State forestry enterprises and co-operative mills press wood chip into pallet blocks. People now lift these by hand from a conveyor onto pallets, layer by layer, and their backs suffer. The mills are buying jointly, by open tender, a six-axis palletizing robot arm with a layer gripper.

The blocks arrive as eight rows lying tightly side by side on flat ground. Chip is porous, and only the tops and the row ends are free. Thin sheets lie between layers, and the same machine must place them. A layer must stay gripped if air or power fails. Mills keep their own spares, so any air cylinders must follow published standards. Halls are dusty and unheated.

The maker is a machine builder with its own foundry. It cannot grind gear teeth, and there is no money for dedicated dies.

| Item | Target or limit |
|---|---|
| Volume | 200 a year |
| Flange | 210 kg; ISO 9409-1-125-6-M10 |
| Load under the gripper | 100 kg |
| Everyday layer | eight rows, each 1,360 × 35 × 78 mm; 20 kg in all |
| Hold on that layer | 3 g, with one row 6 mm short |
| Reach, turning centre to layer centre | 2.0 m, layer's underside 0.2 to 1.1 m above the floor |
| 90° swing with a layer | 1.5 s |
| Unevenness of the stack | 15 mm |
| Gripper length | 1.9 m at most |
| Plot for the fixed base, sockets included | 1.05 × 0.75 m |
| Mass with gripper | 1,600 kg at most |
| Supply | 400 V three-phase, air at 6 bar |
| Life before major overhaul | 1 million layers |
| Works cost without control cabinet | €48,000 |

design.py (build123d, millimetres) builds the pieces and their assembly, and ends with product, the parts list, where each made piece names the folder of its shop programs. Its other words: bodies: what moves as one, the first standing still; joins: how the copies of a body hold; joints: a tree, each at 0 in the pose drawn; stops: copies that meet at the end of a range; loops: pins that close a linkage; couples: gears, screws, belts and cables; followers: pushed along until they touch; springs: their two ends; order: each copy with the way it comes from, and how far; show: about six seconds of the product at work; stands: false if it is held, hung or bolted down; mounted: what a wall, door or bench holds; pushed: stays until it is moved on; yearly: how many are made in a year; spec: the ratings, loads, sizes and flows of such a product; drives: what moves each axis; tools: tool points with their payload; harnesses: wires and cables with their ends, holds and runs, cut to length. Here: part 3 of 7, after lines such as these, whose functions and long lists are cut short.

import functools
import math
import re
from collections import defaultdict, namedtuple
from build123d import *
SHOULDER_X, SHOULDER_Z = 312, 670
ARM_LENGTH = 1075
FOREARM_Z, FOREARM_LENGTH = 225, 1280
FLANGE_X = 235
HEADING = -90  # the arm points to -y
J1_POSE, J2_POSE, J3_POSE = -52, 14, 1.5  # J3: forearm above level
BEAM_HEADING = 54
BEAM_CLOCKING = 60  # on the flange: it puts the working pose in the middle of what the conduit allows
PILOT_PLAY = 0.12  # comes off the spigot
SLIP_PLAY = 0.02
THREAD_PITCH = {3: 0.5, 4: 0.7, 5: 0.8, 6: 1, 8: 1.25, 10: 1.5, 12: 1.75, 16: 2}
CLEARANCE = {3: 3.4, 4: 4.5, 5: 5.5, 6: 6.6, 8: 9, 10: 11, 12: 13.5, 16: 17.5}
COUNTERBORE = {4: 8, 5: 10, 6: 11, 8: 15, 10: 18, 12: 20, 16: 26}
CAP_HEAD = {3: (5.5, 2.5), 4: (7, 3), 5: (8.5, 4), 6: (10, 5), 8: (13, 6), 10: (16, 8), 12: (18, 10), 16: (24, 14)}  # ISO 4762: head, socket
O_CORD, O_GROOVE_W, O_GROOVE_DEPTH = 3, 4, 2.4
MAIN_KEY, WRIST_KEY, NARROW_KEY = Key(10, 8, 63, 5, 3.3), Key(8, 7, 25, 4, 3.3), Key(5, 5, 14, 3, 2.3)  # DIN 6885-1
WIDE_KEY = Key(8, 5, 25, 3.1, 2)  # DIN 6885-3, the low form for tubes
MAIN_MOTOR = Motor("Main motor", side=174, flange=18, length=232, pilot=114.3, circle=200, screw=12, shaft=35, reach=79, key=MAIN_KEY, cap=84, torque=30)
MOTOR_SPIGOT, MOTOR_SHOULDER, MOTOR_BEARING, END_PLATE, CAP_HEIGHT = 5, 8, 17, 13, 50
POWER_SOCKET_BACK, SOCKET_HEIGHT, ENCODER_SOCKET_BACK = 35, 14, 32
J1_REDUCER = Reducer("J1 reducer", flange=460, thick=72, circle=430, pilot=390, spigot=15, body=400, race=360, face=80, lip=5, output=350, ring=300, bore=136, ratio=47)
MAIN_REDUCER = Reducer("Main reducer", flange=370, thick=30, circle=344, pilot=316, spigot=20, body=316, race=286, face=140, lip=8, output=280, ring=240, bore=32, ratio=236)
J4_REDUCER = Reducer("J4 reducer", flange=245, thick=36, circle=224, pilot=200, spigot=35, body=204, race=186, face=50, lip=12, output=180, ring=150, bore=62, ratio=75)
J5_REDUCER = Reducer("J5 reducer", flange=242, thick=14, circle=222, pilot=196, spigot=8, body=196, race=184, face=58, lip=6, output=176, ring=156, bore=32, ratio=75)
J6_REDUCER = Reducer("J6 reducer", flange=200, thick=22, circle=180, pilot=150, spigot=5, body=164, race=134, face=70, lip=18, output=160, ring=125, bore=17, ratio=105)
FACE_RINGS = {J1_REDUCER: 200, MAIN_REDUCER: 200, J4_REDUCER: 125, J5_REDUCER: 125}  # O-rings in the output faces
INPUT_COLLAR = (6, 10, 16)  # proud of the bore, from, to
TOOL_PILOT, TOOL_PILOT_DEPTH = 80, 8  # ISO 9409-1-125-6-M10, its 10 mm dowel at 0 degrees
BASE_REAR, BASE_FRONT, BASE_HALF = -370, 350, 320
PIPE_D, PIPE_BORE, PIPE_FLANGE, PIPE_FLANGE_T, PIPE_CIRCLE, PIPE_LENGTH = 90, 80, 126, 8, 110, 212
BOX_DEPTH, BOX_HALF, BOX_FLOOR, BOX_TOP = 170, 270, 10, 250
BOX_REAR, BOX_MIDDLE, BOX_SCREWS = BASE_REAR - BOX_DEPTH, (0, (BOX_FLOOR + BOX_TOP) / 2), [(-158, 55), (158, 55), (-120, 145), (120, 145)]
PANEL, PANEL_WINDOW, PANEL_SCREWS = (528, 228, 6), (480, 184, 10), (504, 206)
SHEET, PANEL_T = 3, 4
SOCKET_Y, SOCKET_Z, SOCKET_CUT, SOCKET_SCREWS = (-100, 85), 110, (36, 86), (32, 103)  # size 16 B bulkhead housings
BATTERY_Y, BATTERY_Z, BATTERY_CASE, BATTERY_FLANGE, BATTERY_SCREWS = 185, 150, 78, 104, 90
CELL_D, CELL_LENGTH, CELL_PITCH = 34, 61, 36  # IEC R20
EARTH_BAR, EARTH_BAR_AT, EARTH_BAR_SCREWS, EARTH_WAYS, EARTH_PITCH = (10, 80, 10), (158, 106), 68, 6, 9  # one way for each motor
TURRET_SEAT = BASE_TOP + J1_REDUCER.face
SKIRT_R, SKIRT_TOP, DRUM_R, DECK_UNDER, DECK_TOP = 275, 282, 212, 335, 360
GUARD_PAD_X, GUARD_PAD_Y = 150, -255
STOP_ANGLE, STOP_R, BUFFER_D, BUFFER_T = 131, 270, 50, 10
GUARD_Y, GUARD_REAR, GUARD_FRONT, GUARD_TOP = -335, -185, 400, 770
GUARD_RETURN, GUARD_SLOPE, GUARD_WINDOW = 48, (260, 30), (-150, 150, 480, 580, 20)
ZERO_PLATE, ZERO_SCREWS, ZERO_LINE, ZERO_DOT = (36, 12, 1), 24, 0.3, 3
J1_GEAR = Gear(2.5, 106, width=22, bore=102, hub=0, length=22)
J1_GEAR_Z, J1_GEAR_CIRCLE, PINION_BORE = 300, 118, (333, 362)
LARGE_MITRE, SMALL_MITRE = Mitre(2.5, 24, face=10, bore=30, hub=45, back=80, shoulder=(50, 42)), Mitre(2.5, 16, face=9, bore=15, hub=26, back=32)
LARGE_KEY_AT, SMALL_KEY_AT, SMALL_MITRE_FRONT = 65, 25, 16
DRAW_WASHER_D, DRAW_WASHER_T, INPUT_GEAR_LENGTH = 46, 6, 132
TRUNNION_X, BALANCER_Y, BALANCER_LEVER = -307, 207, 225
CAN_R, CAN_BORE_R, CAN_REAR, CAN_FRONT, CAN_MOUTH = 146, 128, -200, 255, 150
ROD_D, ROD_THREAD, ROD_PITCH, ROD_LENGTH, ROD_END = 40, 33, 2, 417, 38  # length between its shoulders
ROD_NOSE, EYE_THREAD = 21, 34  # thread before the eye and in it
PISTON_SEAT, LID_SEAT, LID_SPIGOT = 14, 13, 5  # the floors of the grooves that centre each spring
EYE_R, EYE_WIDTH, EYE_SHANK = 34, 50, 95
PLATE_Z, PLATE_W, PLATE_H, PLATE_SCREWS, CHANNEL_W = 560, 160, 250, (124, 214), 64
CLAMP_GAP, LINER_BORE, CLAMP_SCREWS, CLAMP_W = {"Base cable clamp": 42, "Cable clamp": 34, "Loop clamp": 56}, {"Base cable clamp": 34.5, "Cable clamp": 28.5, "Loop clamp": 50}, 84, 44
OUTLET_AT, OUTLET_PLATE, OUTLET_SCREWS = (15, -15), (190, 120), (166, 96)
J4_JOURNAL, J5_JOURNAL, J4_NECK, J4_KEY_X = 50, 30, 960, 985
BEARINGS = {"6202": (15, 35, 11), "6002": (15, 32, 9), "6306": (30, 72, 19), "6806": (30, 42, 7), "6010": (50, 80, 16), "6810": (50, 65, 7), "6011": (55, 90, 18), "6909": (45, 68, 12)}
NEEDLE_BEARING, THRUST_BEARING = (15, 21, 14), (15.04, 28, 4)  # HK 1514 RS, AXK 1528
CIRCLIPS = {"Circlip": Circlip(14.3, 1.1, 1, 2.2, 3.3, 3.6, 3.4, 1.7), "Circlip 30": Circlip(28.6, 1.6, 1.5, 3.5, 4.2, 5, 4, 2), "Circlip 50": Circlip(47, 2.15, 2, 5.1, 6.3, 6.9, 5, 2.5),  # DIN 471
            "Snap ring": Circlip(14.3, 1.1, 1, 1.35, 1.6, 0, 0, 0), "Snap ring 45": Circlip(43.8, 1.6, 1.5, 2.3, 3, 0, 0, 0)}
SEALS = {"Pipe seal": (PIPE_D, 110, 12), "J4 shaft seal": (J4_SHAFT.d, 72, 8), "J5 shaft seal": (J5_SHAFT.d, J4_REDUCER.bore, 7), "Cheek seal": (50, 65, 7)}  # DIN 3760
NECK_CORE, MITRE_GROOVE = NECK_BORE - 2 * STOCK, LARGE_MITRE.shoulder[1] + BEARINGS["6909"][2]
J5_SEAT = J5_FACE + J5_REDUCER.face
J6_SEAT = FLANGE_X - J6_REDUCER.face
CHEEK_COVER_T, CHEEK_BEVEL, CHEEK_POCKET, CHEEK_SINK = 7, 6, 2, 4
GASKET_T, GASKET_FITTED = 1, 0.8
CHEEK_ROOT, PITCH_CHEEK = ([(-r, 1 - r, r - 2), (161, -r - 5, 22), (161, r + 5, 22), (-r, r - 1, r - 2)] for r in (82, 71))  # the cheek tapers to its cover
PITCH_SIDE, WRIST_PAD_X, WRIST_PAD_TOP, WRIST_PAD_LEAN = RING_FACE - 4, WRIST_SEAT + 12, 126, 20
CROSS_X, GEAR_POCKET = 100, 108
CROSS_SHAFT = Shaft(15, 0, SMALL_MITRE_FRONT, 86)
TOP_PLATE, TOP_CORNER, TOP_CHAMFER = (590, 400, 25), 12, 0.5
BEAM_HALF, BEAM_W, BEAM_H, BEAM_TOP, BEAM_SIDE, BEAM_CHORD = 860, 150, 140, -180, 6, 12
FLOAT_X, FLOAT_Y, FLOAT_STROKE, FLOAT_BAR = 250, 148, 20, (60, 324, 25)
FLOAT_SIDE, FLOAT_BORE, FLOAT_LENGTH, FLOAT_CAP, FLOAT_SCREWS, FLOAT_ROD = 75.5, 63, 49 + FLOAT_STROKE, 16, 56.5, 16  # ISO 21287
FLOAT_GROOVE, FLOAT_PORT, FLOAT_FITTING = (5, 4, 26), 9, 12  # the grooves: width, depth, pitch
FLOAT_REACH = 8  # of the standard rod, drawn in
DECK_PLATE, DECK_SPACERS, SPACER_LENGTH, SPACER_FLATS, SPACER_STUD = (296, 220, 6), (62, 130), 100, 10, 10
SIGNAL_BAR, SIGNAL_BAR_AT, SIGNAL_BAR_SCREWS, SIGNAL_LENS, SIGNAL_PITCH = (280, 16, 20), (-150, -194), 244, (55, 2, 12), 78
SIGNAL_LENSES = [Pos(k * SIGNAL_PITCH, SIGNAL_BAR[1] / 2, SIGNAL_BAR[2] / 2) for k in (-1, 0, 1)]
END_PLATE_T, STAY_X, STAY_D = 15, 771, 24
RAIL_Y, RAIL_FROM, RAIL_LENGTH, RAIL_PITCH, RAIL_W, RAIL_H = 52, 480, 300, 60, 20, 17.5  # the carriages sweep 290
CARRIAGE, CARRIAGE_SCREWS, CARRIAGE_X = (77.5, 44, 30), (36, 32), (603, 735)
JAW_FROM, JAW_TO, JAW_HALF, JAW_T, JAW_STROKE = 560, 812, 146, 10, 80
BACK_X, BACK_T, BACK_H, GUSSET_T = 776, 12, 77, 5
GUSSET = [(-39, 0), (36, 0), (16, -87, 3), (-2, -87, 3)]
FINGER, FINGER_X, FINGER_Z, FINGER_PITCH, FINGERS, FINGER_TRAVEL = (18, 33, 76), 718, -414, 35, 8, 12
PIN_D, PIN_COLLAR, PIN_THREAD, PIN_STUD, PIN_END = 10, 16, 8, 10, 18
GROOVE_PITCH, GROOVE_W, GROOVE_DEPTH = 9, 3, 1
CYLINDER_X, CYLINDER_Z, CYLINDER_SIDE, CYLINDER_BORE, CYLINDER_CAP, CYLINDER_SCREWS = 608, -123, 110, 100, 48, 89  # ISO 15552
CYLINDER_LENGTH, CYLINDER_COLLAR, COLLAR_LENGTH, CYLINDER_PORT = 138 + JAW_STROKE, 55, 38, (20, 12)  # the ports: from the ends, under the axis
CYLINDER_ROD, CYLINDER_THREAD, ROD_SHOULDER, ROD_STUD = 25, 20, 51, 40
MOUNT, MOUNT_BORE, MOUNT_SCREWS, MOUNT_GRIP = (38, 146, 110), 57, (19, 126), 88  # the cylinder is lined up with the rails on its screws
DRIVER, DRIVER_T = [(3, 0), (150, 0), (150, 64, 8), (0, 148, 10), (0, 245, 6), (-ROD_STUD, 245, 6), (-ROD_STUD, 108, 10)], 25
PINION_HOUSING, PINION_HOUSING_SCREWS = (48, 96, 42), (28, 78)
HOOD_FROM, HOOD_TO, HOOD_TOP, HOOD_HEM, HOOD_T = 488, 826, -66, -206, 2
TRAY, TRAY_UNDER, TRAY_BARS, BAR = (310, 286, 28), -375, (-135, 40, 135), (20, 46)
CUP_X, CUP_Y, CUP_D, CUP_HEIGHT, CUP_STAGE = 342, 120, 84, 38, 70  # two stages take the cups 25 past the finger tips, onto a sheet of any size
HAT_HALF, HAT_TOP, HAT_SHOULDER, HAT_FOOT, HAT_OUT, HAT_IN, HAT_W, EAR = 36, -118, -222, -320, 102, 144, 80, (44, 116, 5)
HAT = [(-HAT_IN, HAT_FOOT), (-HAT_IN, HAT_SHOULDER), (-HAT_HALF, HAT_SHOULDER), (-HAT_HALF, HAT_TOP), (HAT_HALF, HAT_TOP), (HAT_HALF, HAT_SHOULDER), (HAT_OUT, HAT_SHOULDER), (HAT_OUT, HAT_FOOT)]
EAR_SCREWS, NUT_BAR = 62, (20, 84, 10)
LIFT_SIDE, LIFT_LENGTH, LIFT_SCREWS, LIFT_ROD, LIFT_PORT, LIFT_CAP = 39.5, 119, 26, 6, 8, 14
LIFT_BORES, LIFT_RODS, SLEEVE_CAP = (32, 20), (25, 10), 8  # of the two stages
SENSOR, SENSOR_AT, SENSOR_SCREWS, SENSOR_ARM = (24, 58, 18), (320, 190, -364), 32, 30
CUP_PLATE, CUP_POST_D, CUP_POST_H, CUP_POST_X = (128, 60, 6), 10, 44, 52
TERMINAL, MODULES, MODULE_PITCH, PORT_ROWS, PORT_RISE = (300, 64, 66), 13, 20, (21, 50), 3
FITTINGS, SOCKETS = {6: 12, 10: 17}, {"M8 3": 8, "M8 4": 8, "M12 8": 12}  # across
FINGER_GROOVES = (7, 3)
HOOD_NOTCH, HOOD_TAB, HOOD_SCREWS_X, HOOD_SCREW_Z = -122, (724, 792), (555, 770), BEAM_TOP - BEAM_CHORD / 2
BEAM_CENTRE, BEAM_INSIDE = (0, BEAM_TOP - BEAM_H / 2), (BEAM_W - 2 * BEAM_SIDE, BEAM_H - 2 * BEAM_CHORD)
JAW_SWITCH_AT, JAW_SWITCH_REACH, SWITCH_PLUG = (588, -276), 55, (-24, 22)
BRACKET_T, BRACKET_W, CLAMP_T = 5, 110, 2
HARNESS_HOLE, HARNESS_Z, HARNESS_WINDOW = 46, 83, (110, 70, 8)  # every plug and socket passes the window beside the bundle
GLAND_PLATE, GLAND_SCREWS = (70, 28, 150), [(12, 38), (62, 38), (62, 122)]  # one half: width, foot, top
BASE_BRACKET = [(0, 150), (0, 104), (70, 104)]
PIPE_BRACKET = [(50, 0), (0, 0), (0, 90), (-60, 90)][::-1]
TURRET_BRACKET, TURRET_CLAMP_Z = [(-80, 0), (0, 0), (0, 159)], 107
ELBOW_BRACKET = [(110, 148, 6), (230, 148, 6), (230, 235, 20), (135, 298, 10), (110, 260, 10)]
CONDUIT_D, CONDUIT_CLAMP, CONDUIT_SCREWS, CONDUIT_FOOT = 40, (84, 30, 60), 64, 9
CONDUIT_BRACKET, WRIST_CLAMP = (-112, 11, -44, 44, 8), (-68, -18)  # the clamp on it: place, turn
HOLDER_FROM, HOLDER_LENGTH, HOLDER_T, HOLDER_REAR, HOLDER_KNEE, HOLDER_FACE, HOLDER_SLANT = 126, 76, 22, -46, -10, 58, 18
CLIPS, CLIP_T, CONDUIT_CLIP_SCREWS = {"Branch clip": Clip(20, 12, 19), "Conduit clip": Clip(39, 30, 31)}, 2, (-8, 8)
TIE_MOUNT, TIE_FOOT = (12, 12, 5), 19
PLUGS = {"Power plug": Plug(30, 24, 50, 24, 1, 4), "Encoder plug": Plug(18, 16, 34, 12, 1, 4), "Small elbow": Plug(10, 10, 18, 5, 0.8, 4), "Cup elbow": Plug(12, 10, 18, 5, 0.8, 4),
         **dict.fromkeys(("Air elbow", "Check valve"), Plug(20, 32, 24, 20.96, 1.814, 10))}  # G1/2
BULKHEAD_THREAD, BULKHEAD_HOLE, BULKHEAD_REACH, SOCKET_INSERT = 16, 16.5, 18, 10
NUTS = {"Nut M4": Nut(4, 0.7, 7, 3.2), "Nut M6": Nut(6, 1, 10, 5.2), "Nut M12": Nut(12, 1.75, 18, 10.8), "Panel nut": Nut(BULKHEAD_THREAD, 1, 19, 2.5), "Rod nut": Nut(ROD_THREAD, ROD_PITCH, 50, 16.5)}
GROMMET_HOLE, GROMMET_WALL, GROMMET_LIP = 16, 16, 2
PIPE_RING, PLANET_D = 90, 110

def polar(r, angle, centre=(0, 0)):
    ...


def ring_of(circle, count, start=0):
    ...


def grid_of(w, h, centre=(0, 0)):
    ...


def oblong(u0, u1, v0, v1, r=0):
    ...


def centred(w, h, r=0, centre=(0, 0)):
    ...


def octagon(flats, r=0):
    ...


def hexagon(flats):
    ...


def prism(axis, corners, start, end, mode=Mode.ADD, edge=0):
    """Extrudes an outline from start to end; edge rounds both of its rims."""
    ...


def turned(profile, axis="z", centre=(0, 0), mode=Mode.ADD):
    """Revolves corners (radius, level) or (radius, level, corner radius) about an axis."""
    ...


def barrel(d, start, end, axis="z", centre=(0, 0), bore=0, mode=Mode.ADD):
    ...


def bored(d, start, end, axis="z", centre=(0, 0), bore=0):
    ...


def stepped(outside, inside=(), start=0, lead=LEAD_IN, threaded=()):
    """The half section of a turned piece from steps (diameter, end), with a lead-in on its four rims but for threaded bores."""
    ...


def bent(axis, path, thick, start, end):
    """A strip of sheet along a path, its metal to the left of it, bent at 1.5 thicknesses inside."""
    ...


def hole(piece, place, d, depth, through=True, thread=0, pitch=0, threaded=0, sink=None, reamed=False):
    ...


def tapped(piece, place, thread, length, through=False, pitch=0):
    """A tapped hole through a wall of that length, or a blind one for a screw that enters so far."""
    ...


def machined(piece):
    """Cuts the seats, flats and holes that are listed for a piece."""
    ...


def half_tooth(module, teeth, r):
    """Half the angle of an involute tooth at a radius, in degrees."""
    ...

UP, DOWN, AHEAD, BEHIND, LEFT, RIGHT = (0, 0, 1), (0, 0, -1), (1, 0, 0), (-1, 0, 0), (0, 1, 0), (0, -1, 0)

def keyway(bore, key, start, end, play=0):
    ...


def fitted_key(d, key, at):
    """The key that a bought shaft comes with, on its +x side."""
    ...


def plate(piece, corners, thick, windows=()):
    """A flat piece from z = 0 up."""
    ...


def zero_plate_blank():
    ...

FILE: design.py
@functools.cache
def make_zero_plate():
    with BuildPart() as part:
        add(zero_plate_blank())
        prism("z", centred(ZERO_LINE, ZERO_PLATE[1]), ZERO_PLATE[2] - ZERO_LINE, ZERO_PLATE[2], Mode.SUBTRACT)
    return part.part


def make_cable_plate():
    return plate("Cable plate", centred(PLATE_W, PLATE_H, 16), SHEET)


def make_outlet_plate():
    return plate("Outlet plate", centred(*OUTLET_PLATE, 10), SHEET)


def make_elbow_cable_bracket():
    return plate("Elbow cable bracket", ELBOW_BRACKET, BRACKET_T)


def make_cheek_cover():
    """A bevelled cap, hollow over the two gears' circlips."""
    with BuildPart() as part:
        prism("z", PITCH_CHEEK, 0, CHEEK_COVER_T)
        chamfer(part.faces().sort_by(Axis.Z)[-1].edges(), CHEEK_BEVEL)
        machined("Cheek cover")
    return part.part


def make_cheek_gasket():
    return plate("Cheek gasket", PITCH_CHEEK, GASKET_T, [centred(CROSS_X + GEAR_POCKET, GEAR_POCKET, GEAR_POCKET / 2, (CROSS_X / 2, 0))])


@functools.cache
def make_nut_bar():
    return plate("Nut bar", centred(*NUT_BAR[:2], 4), NUT_BAR[2])


def make_top_plate():
    with BuildPart() as part:
        prism("z", centred(*TOP_PLATE[:2], TOP_CORNER), 0, TOP_PLATE[2])
        chamfer(part.edges().filter_by(Plane.XY), TOP_CHAMFER)
        machined("Top plate")
    return part.part


def make_deck_plate():
    return plate("Deck plate", centred(*DECK_PLATE[:2], 8), DECK_PLATE[2])


@functools.cache
def make_jaw_plate():
    return plate("Jaw plate", oblong(JAW_FROM, JAW_TO, -JAW_HALF, JAW_HALF), JAW_T)


@functools.cache
def make_jaw_back():
    return plate("Jaw back", oblong(-JAW_HALF, JAW_HALF, -BACK_H, 0), BACK_T)


@functools.cache
def make_jaw_gusset():
    return plate("Jaw gusset", GUSSET, GUSSET_T)


@functools.cache
def make_jaw_driver():
    return plate("Jaw driver", DRIVER, DRIVER_T)


@functools.cache
def make_cup_plate():
    return plate("Cup plate", centred(*CUP_PLATE[:2], 4), CUP_PLATE[2])


@functools.cache
def make_lift_plate():
    return plate("Lift plate", centred(*CUP_PLATE[:2], 4), CUP_PLATE[2])


@functools.cache
def make_cup_bracket_ear():
    return plate("Cup bracket ear", centred(*EAR[:2], 3), EAR[2])


@functools.cache
def make_float_bar():
    return plate("Float bar", centred(*FLOAT_BAR[:2]), FLOAT_BAR[2])


def make_conduit_holder():
    """Lies along J6, on the side of the pitch housing; the clip goes on its slanted face."""
    knee = (PITCH_SIDE + HOLDER_T, HOLDER_KNEE)
    tip = polar(HOLDER_FACE, 90 + HOLDER_SLANT, knee)
    return plate("Conduit holder", [(PITCH_SIDE, HOLDER_REAR, 1), (knee[0], HOLDER_REAR, 2), knee, (*tip, 2), (PITCH_SIDE, tip[1], 1)], HOLDER_LENGTH)


@functools.cache
def make_tray_bar():
    return plate("Tray bar", centred(BAR[0], TRAY[1] - 2 * SHEET), BAR[1])


def make_pinion_housing():
    return plate("Pinion housing", centred(*PINION_HOUSING[:2], 4), PINION_HOUSING[2])


@functools.cache
def make_cylinder_mount():
    return plate("Cylinder mount", centred(*MOUNT[:2]), MOUNT[2])


@functools.cache
def make_end_plate():
    return plate("End plate", centred(BEAM_W - 2 * BEAM_SIDE, BEAM_H - 2 * BEAM_CHORD - 1, 5), END_PLATE_T)


@functools.cache
def make_finger():
    """Its face, at z = 0, is grooved both ways into studs."""
    thick, wide, high = FINGER
    with BuildPart() as part:
        prism("z", centred(high, wide), -thick, 0)
        with GridLocations(GROOVE_PITCH, 0, FINGER_GROOVES[0], 1):
            Box(GROOVE_W, wide, 2 * GROOVE_DEPTH, mode=Mode.SUBTRACT)
        with GridLocations(0, GROOVE_PITCH, 1, FINGER_GROOVES[1]):
            Box(high, GROOVE_W, 2 * GROOVE_DEPTH, mode=Mode.SUBTRACT)
        machined("Finger")
    return part.part


def make_beam():
    with BuildPart() as part:
        prism("x", grid_of(BEAM_W, BEAM_H, BEAM_CENTRE), -BEAM_HALF, BEAM_HALF)
        prism("x", grid_of(*BEAM_INSIDE, BEAM_CENTRE), -BEAM_HALF, BEAM_HALF, Mode.SUBTRACT)
        machined("Beam")
    return part.part


# ================================================================ bent sheet
def make_connector_box():
    """Front and sides, cut to lie in the bends of the frame."""
    with BuildPart() as part:
        bent("z", [(BOX_REAR, -BOX_HALF), (BASE_REAR, -BOX_HALF), (BASE_REAR, BOX_HALF), (BOX_REAR, BOX_HALF)], PANEL_T, BOX_FLOOR, BOX_TOP)
        fillet(part.edges().filter_by(Axis.Y).group_by(Axis.X)[0], 1.5 * PANEL_T)
        prism("x", centred(*HARNESS_WINDOW, (0, HARNESS_Z)), BASE_REAR - PANEL_T, BASE_REAR, Mode.SUBTRACT)
        machined("Connector box")
    return part.part


@functools.cache
def make_gland_plate():
    """One of the two halves that close round the harness."""
    wide, foot, top = GLAND_PLATE
    with BuildPart() as part:
        prism("z", [(0, foot), (wide, foot, 4), (wide, top, 4), (0, top)], 0, SHEET)
        bored(HARNESS_HOLE, 0, SHEET, centre=(0, HARNESS_Z))
        machined("Gland plate")
    return part.part


def make_box_frame():
    """Floor, rear and roof."""
    with BuildPart() as part:
        bent("y", [(BASE_REAR, BOX_FLOOR), (BOX_REAR, BOX_FLOOR), (BOX_REAR, BOX_TOP), (BASE_REAR, BOX_TOP)], PANEL_T, -BOX_HALF, BOX_HALF)
        prism("x", centred(*PANEL_WINDOW, BOX_MIDDLE), BOX_REAR - PANEL_T, BOX_REAR, Mode.SUBTRACT)
        machined("Box frame")
    return part.part


def make_panel_gasket():
    return plate("Panel gasket", centred(*PANEL, BOX_MIDDLE), GASKET_T, [centred(*PANEL_WINDOW, BOX_MIDDLE)])


def make_connector_panel():
    windows = [centred(*SOCKET_CUT, 2, (-y, SOCKET_Z)) for y in SOCKET_Y] + [centred(BATTERY_CASE + 1, BATTERY_CASE + 1, 8, (-BATTERY_Y, BATTERY_Z))]
    return plate("Connector panel", centred(*PANEL, BOX_MIDDLE), PANEL_T, windows)


def make_motor_guard():
    foot, corner = DECK_TOP + 2, GUARD_REAR - 20
    with BuildPart() as part:
        bent("x", [(GUARD_Y, GUARD_TOP), (GUARD_Y, foot), (GUARD_PAD_Y + 18, foot)], PANEL_T, GUARD_REAR, GUARD_FRONT)
        bent("z", [(corner, GUARD_Y + GUARD_RETURN), (corner, GUARD_Y), (GUARD_REAR + 20, GUARD_Y)], PANEL_T, foot + 40, GUARD_TOP)
        prism("y", [(GUARD_FRONT - GUARD_SLOPE[0], GUARD_TOP), (GUARD_FRONT, GUARD_TOP - GUARD_SLOPE[1]), (GUARD_FRONT, GUARD_TOP)], GUARD_Y, GUARD_Y + PANEL_T, Mode.SUBTRACT)
        prism("y", oblong(*GUARD_WINDOW), GUARD_Y, GUARD_Y + PANEL_T, Mode.SUBTRACT)
        machined("Motor guard")
    return part.part


def strip(piece, path, thick, width):
    """A strip bent in the x-z plane, centred on y."""
    with BuildPart() as part:
        bent("y", path, thick, -width / 2, width / 2)
        machined(piece)
    return part.part


def saddle(piece):
    gap, tip = CLAMP_GAP[piece], CLAMP_SCREWS / 2 + 10
    return strip(piece, [(-tip, 0), (-gap / 2, 0), (-gap / 2, gap), (gap / 2, gap), (gap / 2, 0), (tip, 0)], CLAMP_T, CLAMP_W)


@functools.cache
def make_base_cable_clamp():
    return saddle("Base cable clamp")


@functools.cache
def make_cable_clamp():
    return saddle("Cable clamp")


@functools.cache
def make_loop_clamp():
    return saddle("Loop clamp")


def make_base_cable_bracket():
    return strip("Base cable bracket", BASE_BRACKET, BRACKET_T, BRACKET_W)


def make_turret_cable_bracket():
    return strip("Turret cable bracket", TURRET_BRACKET, BRACKET_T, BRACKET_W)


def make_pipe_cable_bracket():
    return strip("Pipe cable bracket", PIPE_BRACKET, BRACKET_T, BRACKET_W)


def make_conduit_bracket():
    return plate("Conduit bracket", oblong(*CONDUIT_BRACKET), BRACKET_T)


def make_sensor_bracket():
    """Reaches round a cup from its bracket's outer leg, and down beside the rows."""
    (x, y, z), leg, half = SENSOR_AT, CUP_X + HAT_OUT + SHEET, SENSOR_ARM / 2
    with BuildPart() as part:
        bent("z", [(x, y), (leg, y), (leg, CUP_Y)], SHEET, HAT_FOOT, HAT_FOOT + SENSOR_ARM)
        prism("y", oblong(x - half, x + half, z - SENSOR_SCREWS / 2 - 7, HAT_FOOT + SENSOR_ARM, 5), y, y + SHEET)
        machined("Sensor bracket")
    return part.part


@functools.cache
def make_cup_bracket():
    return strip("Cup bracket", HAT, SHEET, HAT_W)


def make_centre_tray():
    long, wide, high = TRAY[0] / 2, TRAY[1] / 2, TRAY[2]
    relief = 3.5 * SHEET
    with BuildPart() as part:
        bent("x", [(-wide, high), (-wide, 0), (wide, 0), (wide, high)], SHEET, relief - long, long - relief)
        bent("y", [(-long, high - 6), (-long, 0), (long, 0), (long, high - 6)], SHEET, relief - wide, wide - relief)
        machined("Centre tray")
    return part.part


@functools.cache
def make_open_hood():
    """Closed on one side; on the other it is cut back to a tab, for the cylinder's fittings."""
    half = BEAM_W / 2
    with BuildPart() as part:
        bent("x", [(-half, HOOD_HEM), (-half, HOOD_TOP), (half, HOOD_TOP), (half, HOOD_HEM)], HOOD_T, HOOD_FROM, HOOD_TO)
        for start, end in ((HOOD_FROM - 10, HOOD_TAB[0]), (HOOD_TAB[1], HOOD_TO + 10)):
            prism("y", oblong(start, end, HOOD_HEM - 10, HOOD_NOTCH, 4), half, half + HOOD_T, Mode.SUBTRACT)
        machined("Open hood")
    return part.part


# ================================================================ bought units
@functools.cache
def motor_case(m):
    """Eight-sided stator frame with its square flange on z = 0; the shaft points to +z, the sockets to +x."""
    with BuildPart() as part:
        prism("z", centred(m.side, m.side, 10), -m.flange, 0)
        prism("z", octagon(m.side - 2, 4), -m.length, -m.flange)
        for z in (-m.flange - 24, 68 - m.length):  # the end shields stand proud of the laminations
            prism("z", octagon(m.side, 4), z, z + 4)
        barrel(m.pilot - PILOT_PLAY, 0, MOTOR_SPIGOT)
        barrel(28, m.side / 2 - 2, m.side / 2 + SOCKET_HEIGHT, "x", (0, POWER_SOCKET_BACK - m.length))
        bored(m.side - 16, -m.length, -m.flange - 10)
        bored(m.shaft + 8.1, -m.flange - 10, MOTOR_SPIGOT)
        bored(2 * m.shaft + 16.1, -m.flange - 10, MOTOR_BEARING - m.flange - 9.9)
        bored(motor_ring(m) + O_CORD + O_GROOVE_W, -O_GROOVE_DEPTH, 0, bore=motor_ring(m) + O_CORD - O_GROOVE_W)
        machined(m.name)
    return part.part


@functools.cache
def motor_stator(m):
    r, front, back = m.side / 2 - 8, -m.flange - 12, 56 - m.length
    gap = 0.28 * m.side + 0.5
    with BuildPart() as part:
        turned([(gap, back + 16), (gap + 4, back + 16), (gap + 4, back, 6), (r - 4, back, 6), (r - 4, back + 16), (r, back + 16),
                (r, front - 16), (r - 4, front - 16), (r - 4, front, 6), (gap + 4, front, 6), (gap + 4, front - 16), (gap, front - 16)])
    return part.part


@functools.cache
def motor_rotor(m):
    with BuildPart() as part:
        turned(stepped([(10, -m.length), (m.shaft, 49.9 - MOTOR_BEARING - m.length), (m.shaft + 8, 50.1 - m.length), (m.shaft + 16, 72 - m.length), (0.56 * m.side, -m.flange - 28), (m.shaft + 16, -m.flange - 10.1),
                        (m.shaft + 8, MOTOR_SHOULDER), (m.shaft - SLIP_PLAY, m.reach)], start=-m.length - 30))
        fitted_key(m.shaft, m.key, m.reach / 2 + 4)
        machined(m.name + " rotor")
    return part.part


@functools.cache
def motor_brake(m):
    with BuildPart() as part:
        turned(stepped([(m.side - 16, 28 - m.length), (m.side - 40, 40 - m.length), (m.side - 24, 50 - m.length)], [(m.shaft + 0.1, 49.8 - MOTOR_BEARING - m.length), (2 * m.shaft + 16.1, 50 - m.length)], -m.length))
    return part.part


@functools.cache
def motor_bearing(m):
    return sleeve(m.shaft + 8.05, 2 * m.shaft + 16, MOTOR_BEARING)


@functools.cache
def motor_encoder(m):
    """The reading head with its round board."""
    with BuildPart() as part:
        barrel(m.cap - 30, -m.length - 36, -m.length)
        barrel(m.cap - 12, -m.length - 37.6, -m.length - 36)
        prism("z", centred(16, 16), -m.length - 40, -m.length - 37.6)
        bored(10.2, -m.length - 32, -m.length)
    return part.part


@functools.cache
def motor_cap(m):
    back = -m.length - CAP_HEIGHT
    with BuildPart() as part:
        prism("z", octagon(m.side - 2, 5), -m.length - END_PLATE, -m.length, edge=2)
        prism("z", octagon(m.cap, 8), back, -m.length - 4, edge=5)
        prism("x", centred(28, 28, 4, (0, -m.length - ENCODER_SOCKET_BACK)), m.cap / 2 - 4, m.cap / 2 + SOCKET_HEIGHT)
        bored(m.cap - 8, back + 4, -m.length)
        machined(m.name + " cap")
    return part.part


def reducer_levels(r):
    """The width of a main bearing, and the two ends of the case."""
    return round(r.race / 22), -r.spigot, r.face - r.lip - 1


def input_collar(r, level, way, play=0, mode=Mode.ADD):
    """The collar by which the carrier locates the input."""
    proud, start, end = INPUT_COLLAR
    barrel(r.bore + 2 * (proud + play), level + way * (start - play), level + way * (end + play), bore=r.bore - 2, mode=mode)


@functools.cache
def reducer_case(r):
    ball, back, top = reducer_levels(r)
    with BuildPart() as part:
        turned(stepped([(r.pilot - PILOT_PLAY, 0), (r.flange, r.thick), (r.body - PILOT_PLAY, top)], [(r.race, back + ball), (r.race - ball, top - ball), (r.race, top)], back))
        bored(r.pilot + 2 + O_CORD + O_GROOVE_W, 0, O_GROOVE_DEPTH, bore=r.pilot + 2 + O_CORD - O_GROOVE_W)
        if r is J5_REDUCER:  # closed at the back
            turned([(6, back - 2.5), (r.race / 2 + 4, back - 2.5), (r.race / 2 + 4, back), (r.race / 2, back), (r.race / 2, back - 0.5), (6, back - 0.5)])
        machined(r.name + " case")
    return part.part


@functools.cache
def reducer_bearing(r):
    ball = reducer_levels(r)[0]
    with BuildPart() as part:
        barrel(r.race, 0, ball, bore=r.race - 2 * ball + 0.1)
    return part.part


@functools.cache
def reducer_carrier(r):
    """Output flange, carrier and the two cycloid discs, with the three crankshafts' planets."""
    ball, back, top = reducer_levels(r)
    core, disc, middle = r.race - 2 * ball, r.race - ball - 2, (back + top) / 2
    with BuildPart() as part:
        turned(stepped([(core, back + ball + 0.05), (disc, middle - 1), (core - 12, middle + 1), (disc, top - ball - 0.05), (core, r.face - r.lip), (r.output - PILOT_PLAY, r.face)], [(r.bore, r.face)], back))
        if r is not MAIN_REDUCER:
            input_collar(r, 0, 1, 0.1, Mode.SUBTRACT)
        if r in (J1_REDUCER, MAIN_REDUCER):
            for centre in ring_of(r.bore + PLANET_D + 2, 3, 90):
                barrel(PLANET_D, back - 14, back - 2, centre=centre)
                barrel(30, back - 2, back, centre=centre)
        if r in FACE_RINGS:
            bored(FACE_RINGS[r] + O_CORD + O_GROOVE_W, r.face - O_GROOVE_DEPTH, r.face, bore=FACE_RINGS[r] + O_CORD - O_GROOVE_W)
        if r is J6_REDUCER:
            barrel(r.bore + 4, r.face - r.lip, r.face - TOOL_PILOT_DEPTH)
            bored(TOOL_PILOT, r.face - TOOL_PILOT_DEPTH, r.face)
        machined(r.name + " carrier")
    return part.part


def make_j1_reducer_input():
    level = TURRET_SEAT - J1_GEAR_Z
    with BuildPart() as part:
        turned(stepped([(J1_GEAR.bore - SLIP_PLAY, level), (J1_REDUCER.bore - 0.2, 40)], [(PIPE_D + 4, 40)], level - 8))
        input_collar(J1_REDUCER, 0, 1)
        machined("J1 reducer input")
    return part.part


@functools.cache
def make_main_reducer_input():
    """The reducer's input gear, in the motor's coordinates."""
    end = MOTOR_SHOULDER + INPUT_GEAR_LENGTH
    with BuildPart() as part:
        turned(stepped([(54, 90), (MAIN_REDUCER.bore - 2, end)], [(MAIN_MOTOR.shaft, MAIN_MOTOR.reach + 2), (9, end)], MOTOR_SHOULDER))
        keyway(MAIN_MOTOR.shaft, MAIN_MOTOR.key, MOTOR_SHOULDER, MAIN_MOTOR.reach)
    return part.part


def make_j4_reducer_input():
    with BuildPart() as part:
        turned(stepped([(J4_REDUCER.bore - 0.2, 20)], [(J4_JOURNAL, 20)], -J4_REDUCER.spigot))
        input_collar(J4_REDUCER, 0, 1)
        keyway(J4_JOURNAL, WIDE_KEY, -J4_REDUCER.spigot, 20, SLIP_PLAY)
    return part.part

def make_j5_reducer_input():
    """Measured from the wrist centre."""
    with BuildPart() as part:
        turned(stepped([(LARGE_MITRE.bore, LARGE_MITRE.back), (J5_REDUCER.bore - 0.2, J5_SEAT + J5_REDUCER.spigot)], start=34))
        input_collar(J5_REDUCER, J5_SEAT, -1)
        fitted_key(LARGE_MITRE.bore, WIDE_KEY, LARGE_KEY_AT)
    return part.part


def make_j6_reducer_input():
    """Measured from the cross shaft."""
    with BuildPart() as part:
        turned(stepped([(CROSS_SHAFT.d, SMALL_MITRE.back), (J6_REDUCER.bore - 0.2, J6_SEAT - CROSS_X + 45)], start=SMALL_MITRE_FRONT))
        input_collar(J6_REDUCER, J6_SEAT - CROSS_X, 1)
        fitted_key(CROSS_SHAFT.d, NARROW_KEY, SMALL_KEY_AT)
        machined("J6 reducer input")
    return part.part


@functools.cache
def mitre_gear(piece, g, key):
    """The apex of the pitch cone is the origin; a tooth and the keyway lie on +x."""
    r, slant = g.module * g.teeth / 2, math.sqrt(0.5)
    a, inner = g.module * slant, 1 - g.face * slant / r
    front = math.ceil(inner * (r + 1.25 * a))
    flank = [(h, (r / slant + h) * math.radians(180 * slant / g.teeth - half_tooth(g.module, g.teeth / slant, r / slant + h))) for h in (k * g.module for k in (-1.25, -0.65, -0.3, 0.1, 0.6, 1.2))]
    gap = [Vector(r + h * slant, side * w, r - h * slant) for side in (-1, 1) for h, w in flank[::side]]
    cutter = Solid.make_loft([Wire.make_polygon([p * f for p in gap]) for f in (inner - 0.1, 1.1)], True)
    with BuildPart() as part:
        turned([(g.bore / 2, front), (2 * inner * r - front, front), (inner * (r + a), inner * (r - a)), (r + a, r - a), (r - 2.5 * a, r + 2.5 * a), (g.hub / 2, r + 2.5 * a), (g.hub / 2, g.back), (g.bore / 2, g.back)])
        add([cutter.rotate(Axis.Z, (k + 0.5) * 360 / g.teeth) for k in range(g.teeth)], mode=Mode.SUBTRACT)
        if g.shoulder:
            (d, end), ring = g.shoulder, CIRCLIPS["Snap ring 45"]
            barrel(d, r + 2.5 * a, end, bore=g.hub)
            bored(d, MITRE_GROOVE, MITRE_GROOVE + ring.groove, bore=ring.d)
        keyway(g.bore, key, front - 3, g.back)
        machined(piece)
    return part.part


@functools.cache
def bearing_ring(size, outer):
    bore, outside, width = BEARINGS[size]
    split_d = bore + 0.36 * (outside - bore)
    with BuildPart() as part:
        barrel(outside if outer else split_d, 0, width, bore=split_d + 0.1 if outer else bore)
    return part.part


@functools.cache
def needle_bearing(rollers):
    """The drawn cup, or the cage of rollers in it."""
    bore, outside, width = NEEDLE_BEARING
    with BuildPart() as part:
        if rollers:
            barrel(outside - 1.65, 1.05, width - 1.05, bore=bore + 0.04)
        else:
            barrel(outside, 0, width, bore=bore + 0.2)
            bored(outside - 1.6, 1, width - 1)
    return part.part


@functools.cache
def sleeve(bore, outside, width):
    """A bush, washer, shim or spacer."""
    with BuildPart() as part:
        barrel(outside, 0, width, bore=bore)
    return part.part


@functools.cache
def circlip(piece):
    clip = CIRCLIPS[piece]
    inner, across = clip.d / 2, (clip.gap + clip.wide) / 2
    with BuildPart() as part:
        with BuildSketch() as outline:
            with Locations((0, 0.2 * clip.back)):
                Circle(inner + 0.8 * clip.back)  # off centre: the ring thins towards its lugs
            with Locations((-across, -0.6 * inner), (across, -0.6 * inner)):
                Rectangle(clip.wide, inner + clip.lug, align=(Align.CENTER, Align.MAX))
            Circle(inner + clip.lug, mode=Mode.INTERSECT)
            Circle(inner, mode=Mode.SUBTRACT)
            Rectangle(clip.gap, inner + 2 * clip.lug, align=(Align.CENTER, Align.MAX), mode=Mode.SUBTRACT)
            fillet(outline.vertices(), 0.15 * clip.back)
            down = math.sqrt((inner + clip.lug - clip.hole) ** 2 - across ** 2)
            with Locations((-across, -down), (across, -down)):
                Circle(clip.hole / 2, mode=Mode.SUBTRACT)  # for the pliers
        extrude(amount=clip.thick)
    return part.part


@functools.cache
def snap_ring(piece):
    clip = CIRCLIPS[piece]
    with BuildPart() as part:
        barrel(clip.d + 2 * clip.back, 0, clip.thick, bore=clip.d)
        prism("z", oblong(0, clip.d, -clip.gap / 2, clip.gap / 2), 0, clip.thick, Mode.SUBTRACT)
    return part.part


@functools.cache
def o_ring(bore):
    with BuildPart() as part:
        Torus((bore + O_CORD) / 2, O_CORD / 2)
    return part.part


def shaft_seal(piece):
    """Its open side, at +z, faces the grease."""
    r, outside, width = SEALS[piece][0] / 2, SEALS[piece][1] / 2, SEALS[piece][2]
    with BuildPart() as part:
        turned([(r + 2, 0), (outside, 0), (outside, width), (outside - 2, width), (outside - 2, 2.5), (r + 4, 2.5), (r + 3.5, width - 2), (r, width - 2), (r, width - 4)])
    return part.part


def make_pipe_edging():
    """Sits over the rim of the cable pipe at z = 0."""
    with BuildPart() as part:
        turned(oblong(PIPE_BORE / 2 - 2, PIPE_D / 2 + 2, -5, 3, 1.5))
        bored(PIPE_D - 2, -5, 0, bore=PIPE_BORE)
    return part.part


@functools.cache
def grommet(d, wall, bore):
    with BuildPart() as part:
        turned(oblong(bore / 2, d / 2 + GROMMET_LIP, -wall - GROMMET_LIP, GROMMET_LIP, 1.5))
        bored(2 * d, -wall, 0, bore=d)
    return part.part


@functools.cache
def parallel_key(key):
    with BuildPart() as part:
        prism("z", centred(key.width, key.length, key.width / 2), 0, key.height)
    return part.part


@functools.cache
def dowel(d, length):
    with BuildPart() as part:
        turned(stepped([(d, length)], lead=d / 10))
    return part.part


@functools.cache
def cap_screw(d, length):
    head, socket = CAP_HEAD[d]
    with BuildPart() as part:
        turned(stepped([(d, 0), (head, d)], start=-length, lead=d / 16))
        prism("z", hexagon(socket), 0.45 * d, d, Mode.SUBTRACT)
    return part.part


@functools.cache
def set_screw(d, length):
    with BuildPart() as part:
        turned(stepped([(d, 0)], start=-length))
        prism("z", hexagon(d / 2), -0.4 * d, 0, Mode.SUBTRACT)
    return part.part


@functools.cache
def hexagon_nut(piece):
    nut = NUTS[piece]
    with BuildPart() as part:
        prism("z", hexagon(nut.flats), 0, nut.thick)
        bored(nut.thread, 0, nut.thick)
    return part.part


@functools.cache
def make_lock_nut():
    with BuildPart() as part:
        prism("z", hexagon(13), 0, 6.8)
        turned([(0, 6.8), (6.2, 6.8), (5.3, 9.2), (0, 9.2)])
        bored(PIN_THREAD, 0, 9.2)
    return part.part


@functools.cache
def make_grease_nipple():
    with BuildPart() as part:
        turned([(0, -5.5), (3, -5.5), (3, 3), (2.2, 5.5), (3.25, 7.5, 1.5), (2.2, 10), (0, 10)])
        prism("z", hexagon(9), 0, 3)
    return part.part


@functools.cache
def stop_buffer(d):
    with BuildPart() as part:
        turned([(0, -10), (5, -10), (5, 0), (d / 2, 0), (d / 2, BUFFER_T, 3), (0, BUFFER_T)])
    return part.part


@functools.cache
def clamp_liner(clamp):
    """Its lips hold it in the clamp."""
    gap = CLAMP_GAP[clamp]
    with BuildPart() as part:
        prism("y", oblong(-gap / 2, gap / 2, 0, gap, 1.5 * CLAMP_T), -CLAMP_W / 2, CLAMP_W / 2)
        for y in (-CLAMP_W / 2 - 3, CLAMP_W / 2):
            prism("y", oblong(-gap / 2 - CLAMP_T, gap / 2 + CLAMP_T, 0, gap + CLAMP_T, 5), y, y + 3)
        bored(LINER_BORE[clamp], -CLAMP_W, CLAMP_W, "y", (0, gap / 2))
    return part.part


@functools.cache
def make_deck_spacer():
    with BuildPart() as part:
        prism("z", hexagon(SPACER_FLATS), 0, SPACER_LENGTH)
        barrel(6, -SPACER_STUD, 0)
        machined("Deck spacer")
    return part.part


@functools.cache
def make_panel_socket():
    with BuildPart() as part:
        prism("z", centred(SOCKET_SCREWS[0] + 12, SOCKET_SCREWS[1] + 12, 4), 0, 4)
        prism("z", centred(43, 94, 5), 4, 29)
        prism("z", centred(SOCKET_CUT[0] - 2, SOCKET_CUT[1] - 2, 3), -14, 0)
        prism("z", centred(35, 84, 3), 14, 29, Mode.SUBTRACT)
        for y in (-30, 30):
            barrel(7, -26, 26, "x", (y, 9))  # studs for the hood's levers
        machined("Panel socket")
    return part.part


def make_earth_bar():
    wide, long, high = EARTH_BAR
    with BuildPart() as part:
        prism("z", centred(wide, long), 0, high)
        for k in range(EARTH_WAYS):
            y = (k - (EARTH_WAYS - 1) / 2) * EARTH_PITCH
            bored(5, -wide, wide, "x", (y, high / 2))
            barrel(7, high, high + 4, centre=(0, y))  # clamping screw
            prism("z", centred(8, 1, 0, (0, y)), high + 2.5, high + 4, Mode.SUBTRACT)
        machined("Earth bar")
    return part.part


def make_battery_case():
    with BuildPart() as part:
        prism("z", centred(BATTERY_FLANGE, BATTERY_FLANGE, 8), 0, 4)
        prism("z", centred(BATTERY_CASE, BATTERY_CASE, 12), -CELL_LENGTH, 0)
        for centre in grid_of(CELL_PITCH, CELL_PITCH):
            bored(CELL_D + 0.4, 4 - CELL_LENGTH, 4, centre=centre)
        machined("Battery case")
    return part.part


def make_battery_cap():
    with BuildPart() as part:
        prism("z", centred(BATTERY_CASE + 2, BATTERY_CASE + 2, 14), 0, 8, edge=1.5)
        machined("Battery cap")
    return part.part


@functools.cache
def make_cell():
    with BuildPart() as part:
        turned(stepped([(CELL_D, CELL_LENGTH - 1.5), (9, CELL_LENGTH)]))
    return part.part


@functools.cache
def bulkhead(bore):
    """A socket or hose union whose collar lies on sheet at z = 0."""
    with BuildPart() as part:
        barrel(BULKHEAD_THREAD, -BULKHEAD_REACH, BULKHEAD_REACH)
        prism("z", hexagon(21), 0, 6)
        bored(bore, -BULKHEAD_REACH, BULKHEAD_REACH)
    return part.part


def make_tool_socket():
    with BuildPart() as part:
        add(bulkhead(SOCKET_INSERT))
        barrel(SOCKET_INSERT, 1 - BULKHEAD_REACH, BULKHEAD_REACH - 1)
    return part.part


@functools.cache
def angled_plug(piece):
    """Stands on z = 0; the cable or hose leaves toward +x."""
    d, rise, reach, thread, _, stud = PLUGS[piece]
    with BuildPart() as part:
        turned([(0, 0), (d / 2 + 1.5, 0), (d / 2 + 1.5, rise - d / 2 - 1), (d / 2, rise - d / 2 - 1), (d / 2, rise + d / 2, d / 4), (0, rise + d / 2)])
        turned([(0, 0), (0.42 * d, 0), (0.42 * d, 0.7 * reach), (0.34 * d, reach), (0, reach)], "x", (0, rise))
        barrel(thread, -stud, 0)
        machined(piece)
    return part.part


@functools.cache
def make_rail():
    half = RAIL_W / 2
    waist = [(half, 0), (half, 7), (half - 2.7, 9), (half - 2.7, 12), (half, 14), (half, RAIL_H)]
    with BuildPart() as part:
        prism("x", waist + [(-u, v) for u, v in waist[::-1]], 0, RAIL_LENGTH)
        machined("Rail")
    return part.part


@functools.cache
def make_carriage():
    long, wide, high = CARRIAGE
    half = RAIL_W / 2 + 0.05
    track = [(half, 0), (half, 7.05), (half - 2.7, 9.05), (half - 2.7, 11.95), (half, 13.95), (half, RAIL_H + 0.05)]
    with BuildPart() as part:
        prism("z", centred(50.5, wide), 4.6, high)
        prism("z", centred(long, wide - 1), 4.6, high - 1)
        prism("x", track + [(-u, v) for u, v in track[::-1]], -long, long, Mode.SUBTRACT)
        machined("Carriage")
    return part.part


@functools.cache
def make_clamp_cylinder():
    with BuildPart() as part:
        prism("z", centred(CYLINDER_SIDE - 3, CYLINDER_SIDE - 3, 9), -CYLINDER_LENGTH, 0)
        for z in (-CYLINDER_CAP, -CYLINDER_LENGTH):
            prism("z", centred(CYLINDER_SIDE, CYLINDER_SIDE, 7.5), z, z + CYLINDER_CAP)
        barrel(CYLINDER_COLLAR - 0.2, 0, COLLAR_LENGTH)
        bored(CYLINDER_BORE, CYLINDER_CAP - CYLINDER_LENGTH, -CYLINDER_CAP)
        bored(CYLINDER_ROD + 0.2, -CYLINDER_CAP, COLLAR_LENGTH)
        machined("Clamp cylinder")
    return part.part


@functools.cache
def make_clamp_piston():
    with BuildPart() as part:
        turned(stepped([(CYLINDER_BORE - 0.2, -CYLINDER_CAP - JAW_STROKE), (CYLINDER_ROD, ROD_SHOULDER), (CYLINDER_THREAD, ROD_SHOULDER + ROD_STUD)], start=CYLINDER_CAP - CYLINDER_LENGTH))
    return part.part


@functools.cache
def make_float_cylinder():
    """Its rod leaves toward +z; the hose's fitting and the vent are on +x."""
    (wide, deep, pitch), half = FLOAT_GROOVE, FLOAT_SIDE / 2
    with BuildPart() as part:
        prism("z", centred(FLOAT_SIDE, FLOAT_SIDE, 5), 0, FLOAT_LENGTH)
        with PolarLocations(half, 4), GridLocations(0, pitch, 1, 2):
            Box(2 * deep, wide, 2 * FLOAT_LENGTH, mode=Mode.SUBTRACT)  # grooves for switches
        barrel(FITTINGS[10], half, half + FLOAT_FITTING, "x", (0, FLOAT_LENGTH - FLOAT_PORT))
        bored(10, half + FLOAT_FITTING - PORT_RISE, half + FLOAT_FITTING, "x", (0, FLOAT_LENGTH - FLOAT_PORT))
        barrel(12, half, half + 4, "x", (0, FLOAT_PORT))
        bored(FLOAT_BORE, FLOAT_CAP, FLOAT_LENGTH - FLOAT_CAP)
        bored(FLOAT_ROD + 0.1, FLOAT_CAP, FLOAT_LENGTH)
        machined("Float cylinder")
    return part.part


@functools.cache
def make_float_piston():
    with BuildPart() as part:
        turned(stepped([(FLOAT_BORE - 0.1, FLOAT_LENGTH - FLOAT_CAP - FLOAT_STROKE), (FLOAT_ROD, FLOAT_LENGTH + FLOAT_REACH)], start=FLOAT_CAP))
        machined("Float piston")
    return part.part


@functools.cache
def make_lift_cylinder():
    with BuildPart() as part:
        prism("z", centred(LIFT_SIDE, LIFT_SIDE, 4), 0, LIFT_LENGTH)
        bored(LIFT_BORES[0], LIFT_CAP, LIFT_LENGTH - LIFT_CAP)
        bored(LIFT_RODS[0] + 0.1, LIFT_CAP, LIFT_LENGTH)
        machined("Lift cylinder")
    return part.part


@functools.cache
def make_lift_sleeve():
    """The first stage's piston and rod, and the second's barrel."""
    with BuildPart() as part:
        turned(stepped([(LIFT_BORES[0] - 0.1, LIFT_LENGTH - LIFT_CAP - CUP_STAGE), (LIFT_RODS[0], LIFT_LENGTH)], [(LIFT_RODS[1] + 0.1, LIFT_LENGTH)], LIFT_CAP, lead=0.2))
        bored(LIFT_BORES[1], LIFT_CAP + SLEEVE_CAP, LIFT_LENGTH - SLEEVE_CAP)
    return part.part


@functools.cache
def make_lift_piston():
    with BuildPart() as part:
        turned(stepped([(LIFT_BORES[1] - 0.1, LIFT_LENGTH - SLEEVE_CAP - CUP_STAGE), (LIFT_RODS[1], LIFT_LENGTH + LIFT_ROD)], start=LIFT_CAP + SLEEVE_CAP, lead=0.2))
        machined("Lift piston")
    return part.part


@functools.cache
def make_suction_cup():
    """Hangs under z = 0 by its spigot."""
    r = CUP_D / 2
    folds = [(0.8 * r, -3), (r, -12), (0.78 * r, -18), (r, -24), (0.8 * r, -29), (r + 1, -CUP_HEIGHT)]
    with BuildPart() as part:
        turned([(2, CUP_PLATE[2]), (6, CUP_PLATE[2]), (6, 0), (0.6 * r, 0), *folds, *[(u - 4, z) for u, z in folds[:0:-1]], (0.72 * r, -6), (2, -6)])
        machined("Suction cup")
    return part.part


TERMINAL_PORTS = []  # place along it and height, side, outside, bore


def make_valve_terminal():
    long, wide, high = TERMINAL
    with BuildPart() as part:
        prism("z", centred(long, wide, 4), 0, 10)
        prism("z", centred(long - 36, wide, 2), 10, 32)
        with Locations((0, 0, (32 + high) / 2)), GridLocations(MODULE_PITCH, 0, MODULES, 1):
            Box(MODULE_PITCH - 1.5, wide - 6, high - 32)
        for at, side, outside, bore in TERMINAL_PORTS:
            barrel(outside, side * (wide / 2 - 3), side * (wide / 2 + PORT_RISE), "y", at)
            bored(bore, side * wide / 2, side * (wide / 2 + PORT_RISE), "y", at)
        machined("Valve terminal")
    return part.part


@functools.cache
def make_conduit_clamp():
    wide, long, high = CONDUIT_CLAMP
    with BuildPart() as part:
        prism("y", [(-wide / 2, 0), (wide / 2, 0), (wide / 2, CONDUIT_FOOT), (CONDUIT_D / 2 + 3, CONDUIT_FOOT), (CONDUIT_D / 2 + 3, high - 4, CONDUIT_D / 2), (-CONDUIT_D / 2 - 3, high - 4, CONDUIT_D / 2), (-CONDUIT_D / 2 - 3, CONDUIT_FOOT), (-wide / 2, CONDUIT_FOOT)], -long / 2, long / 2)
        bored(CONDUIT_D, -long, long, "y", (0, high / 2))
        machined("Conduit clamp")
    return part.part


@functools.cache
def p_clip(piece):
    bore, width, foot = CLIPS[piece]
    with BuildPart() as part:
        barrel(bore + 3, -width / 2, width / 2, "y", (0, bore / 2 + CLIP_T))
        prism("z", oblong(0, foot + 6, -width / 2, width / 2), 0, CLIP_T)
        bored(bore, -width, width, "y", (0, bore / 2 + CLIP_T))
        machined(piece)
    return part.part


@functools.cache
def make_tie_mount():
    long, wide, high = TIE_MOUNT
    with BuildPart() as part:
        prism("z", oblong(-long / 2, TIE_FOOT + 6, -wide / 2, wide / 2, 2), 0, CLIP_T)
        prism("z", centred(long, wide, 2), 0, high)
        prism("x", oblong(-3, 3, CLIP_T, high - 1.5), -long, long, Mode.SUBTRACT)  # the tie's way under the bridge
        machined("Tie mount")
    return part.part


def make_signal_bar():
    lens = make_signal_lens()
    with BuildPart() as part:
        prism("z", centred(*SIGNAL_BAR[:2], 4), 0, SIGNAL_BAR[2], edge=2)
        add([place * lens for place in SIGNAL_LENSES], mode=Mode.SUBTRACT)
        machined("Signal bar")
    return part.part


@functools.cache
def make_signal_lens():
    long, thick, high = SIGNAL_LENS
    with BuildPart() as part:
        prism("y", centred(long, high, 3), -thick, thick)
        prism("y", centred(long + 4, high + 2, 3), -2 * thick, -thick)  # its collar lies behind the case's wall
    return part.part


def make_block_sensor():
    with BuildPart() as part:
        prism("z", centred(*SENSOR[:2], 4), 0, SENSOR[2], edge=1.5)
        barrel(12, -SENSOR[1] / 2 - 2, 0, "y", (0, SENSOR[2] / 2))  # its lens looks down
        machined("Block sensor")
    return part.part


@functools.cache
def make_jaw_switch():
    with BuildPart() as part:
        barrel(12, -JAW_SWITCH_REACH, 14)
        prism("z", hexagon(17), 0, 4)
        turned([(0, 12), (7, 12), (7, SWITCH_PLUG[1] + 7, 3), (0, SWITCH_PLUG[1] + 7)])
        barrel(10, SWITCH_PLUG[0], 0, "y", (0, SWITCH_PLUG[1]))
    return part.part


# ================================================================ layout: every copy's place, body, fastening and step
BASE = Rot(0, 0, HEADING - J1_POSE)
TURRET = Rot(0, 0, HEADING)
ARM = TURRET * Pos(SHOULDER_X, 0, SHOULDER_Z) * Rot(0, J2_POSE, 0)
ELBOW = ARM * Pos(0, 0, ARM_LENGTH) * Rot(0, -J2_POSE - J3_POSE, 0)
FOREARM = ELBOW * Pos(0, 0, FOREARM_Z)
WRIST = FOREARM * Pos(FOREARM_LENGTH, 0, 0)
PITCH = WRIST * Rot(0, 90 + J3_POSE, 0)
TOOL = Pos((PITCH * Pos(FLANGE_X, 0, 0)).position) * Rot(0, 0, BEAM_HEADING)
LEFT_END, FLANGE = TOOL * Rot(0, 0, 180), TOOL * Rot(0, 0, -BEAM_CLOCKING)
FLIP = Rot(180, 0, 0)


def pull(j2):
    """From the balancer's trunnion to its rod pin."""
    return Vector(*polar(BALANCER_LEVER, 180 - j2, (SHOULDER_X - TRUNNION_X, 0)))


PULL = pull(J2_POSE)
BALANCER = TURRET * Pos(TRUNNION_X, BALANCER_Y, SHOULDER_Z) * Rot(0, -math.degrees(math.atan2(PULL.Y, PULL.X)), 0)
ROD_START = PULL.length - EYE_SHANK - ROD_NOSE - ROD_LENGTH
SPRING_START, SPRING_END = ROD_START - ROD_END + PISTON_SEAT, CAN_FRONT + LID_SEAT
BALANCER_FITTED = round(SPRING_END - SPRING_START, 2)

PLACES, PLACE, BODIES = defaultdict(list), {}, defaultdict(list)
JOINS, JOINTS, COUPLES, DRIVES, SPRINGS, STOPS, HOLDS, ENDS = [], [], [], [], [], [], {}, {}


def point(frame, *at):
    return [round(v, 3) for v in (frame * Pos(*at or (0, 0, 0))).position]


def heading(frame, way=UP):
    return [round(v, 7) for v in ((frame * Pos(*way)).position - frame.position).normalized()]


def kind(copy):
    return copy.rpartition("-")[0]


def fit(piece, body, place):
    PLACES[piece].append(place)
    copy = f"{piece}-{len(PLACES[piece])}"
    PLACE[copy] = place
    BODIES[body].append(copy)
    return copy


def on(copy, place):
    """A copy's piece, and a place in that piece's coordinates."""
    return kind(copy), PLACE[copy].inverse() * place


def put(copies, frame=None, way=UP, travel=60):
    step = {"put": [copies] if isinstance(copies, str) else list(copies)}
    return [step if frame is None else step | {"from": heading(frame, way), "travel": travel}]


def group(name, steps, frame, way, travel):
    return [{"group": name, "steps": steps}] + put("@" + name, frame, way, travel)


# Black screws are class 12.9 and bright ones 8.8; they, the set screws and the plain nuts go in with threadlocker, and those that plug a grease bath with sealant.
def bolt(d, length, body, face, points, stack, into, wall=0, sink=0, aside=None):
    """Cap screws from a face through a stack of (copy, thickness) into a tapped copy, or None for nuts; wall: tapped right through; sink: counterbore; aside: each comes in sideways, from (u, v) times these shares."""
    screws, family = [], "Bright screw" if body.startswith(("flange", "gripper", "left jaw", "right jaw", "cup")) else "Screw"
    for u, v in points:
        mouth, grip = face * Pos(u, v, 0), 0
        for copy, thick in stack:
            if copy:
                hole(*on(copy, mouth * Pos(0, 0, -grip)), CLEARANCE[d], thick, sink=(COUNTERBORE[d], sink) if sink and not grip else None)
            grip += thick
        if into:
            tapped(*on(into, mouth * Pos(0, 0, -grip)), d, wall or length + sink - grip, bool(wall))
        screws.append(fit(f"{family} M{d}x{length}", body, mouth * Pos(0, 0, -sink)))
    if aside:
        return [{"put": [screw], "path": [[(length + 1) * w for w in heading(face)], [110 * w for w in heading(face, (u * aside[0], v * aside[1], 0))]]} for screw, (u, v) in zip(screws, points)]
    return put(screws, face, UP, length + sink + 1)


def screwed_in(piece, body, place, into, thread, length, through=True, pitch=0, travel=25):
    tapped(*on(into, place), thread, length, through, pitch)
    return put(fit(piece, body, place), place, UP, travel)


def grease_outlet(piece, thread, body, place, into, depth):
    """A plug in the mouth of a long drilling."""
    pitch = THREAD_PITCH[thread]
    hole(*on(into, place), thread - pitch, depth, False, thread, pitch, thread + 4)
    return put(fit(piece, body, place), place, UP, 25)


def nuts_on(piece, body, face, points=((0, 0),), travel=20):
    return put([fit(piece, body, face * Pos(u, v, 0)) for u, v in points], face, UP, travel)
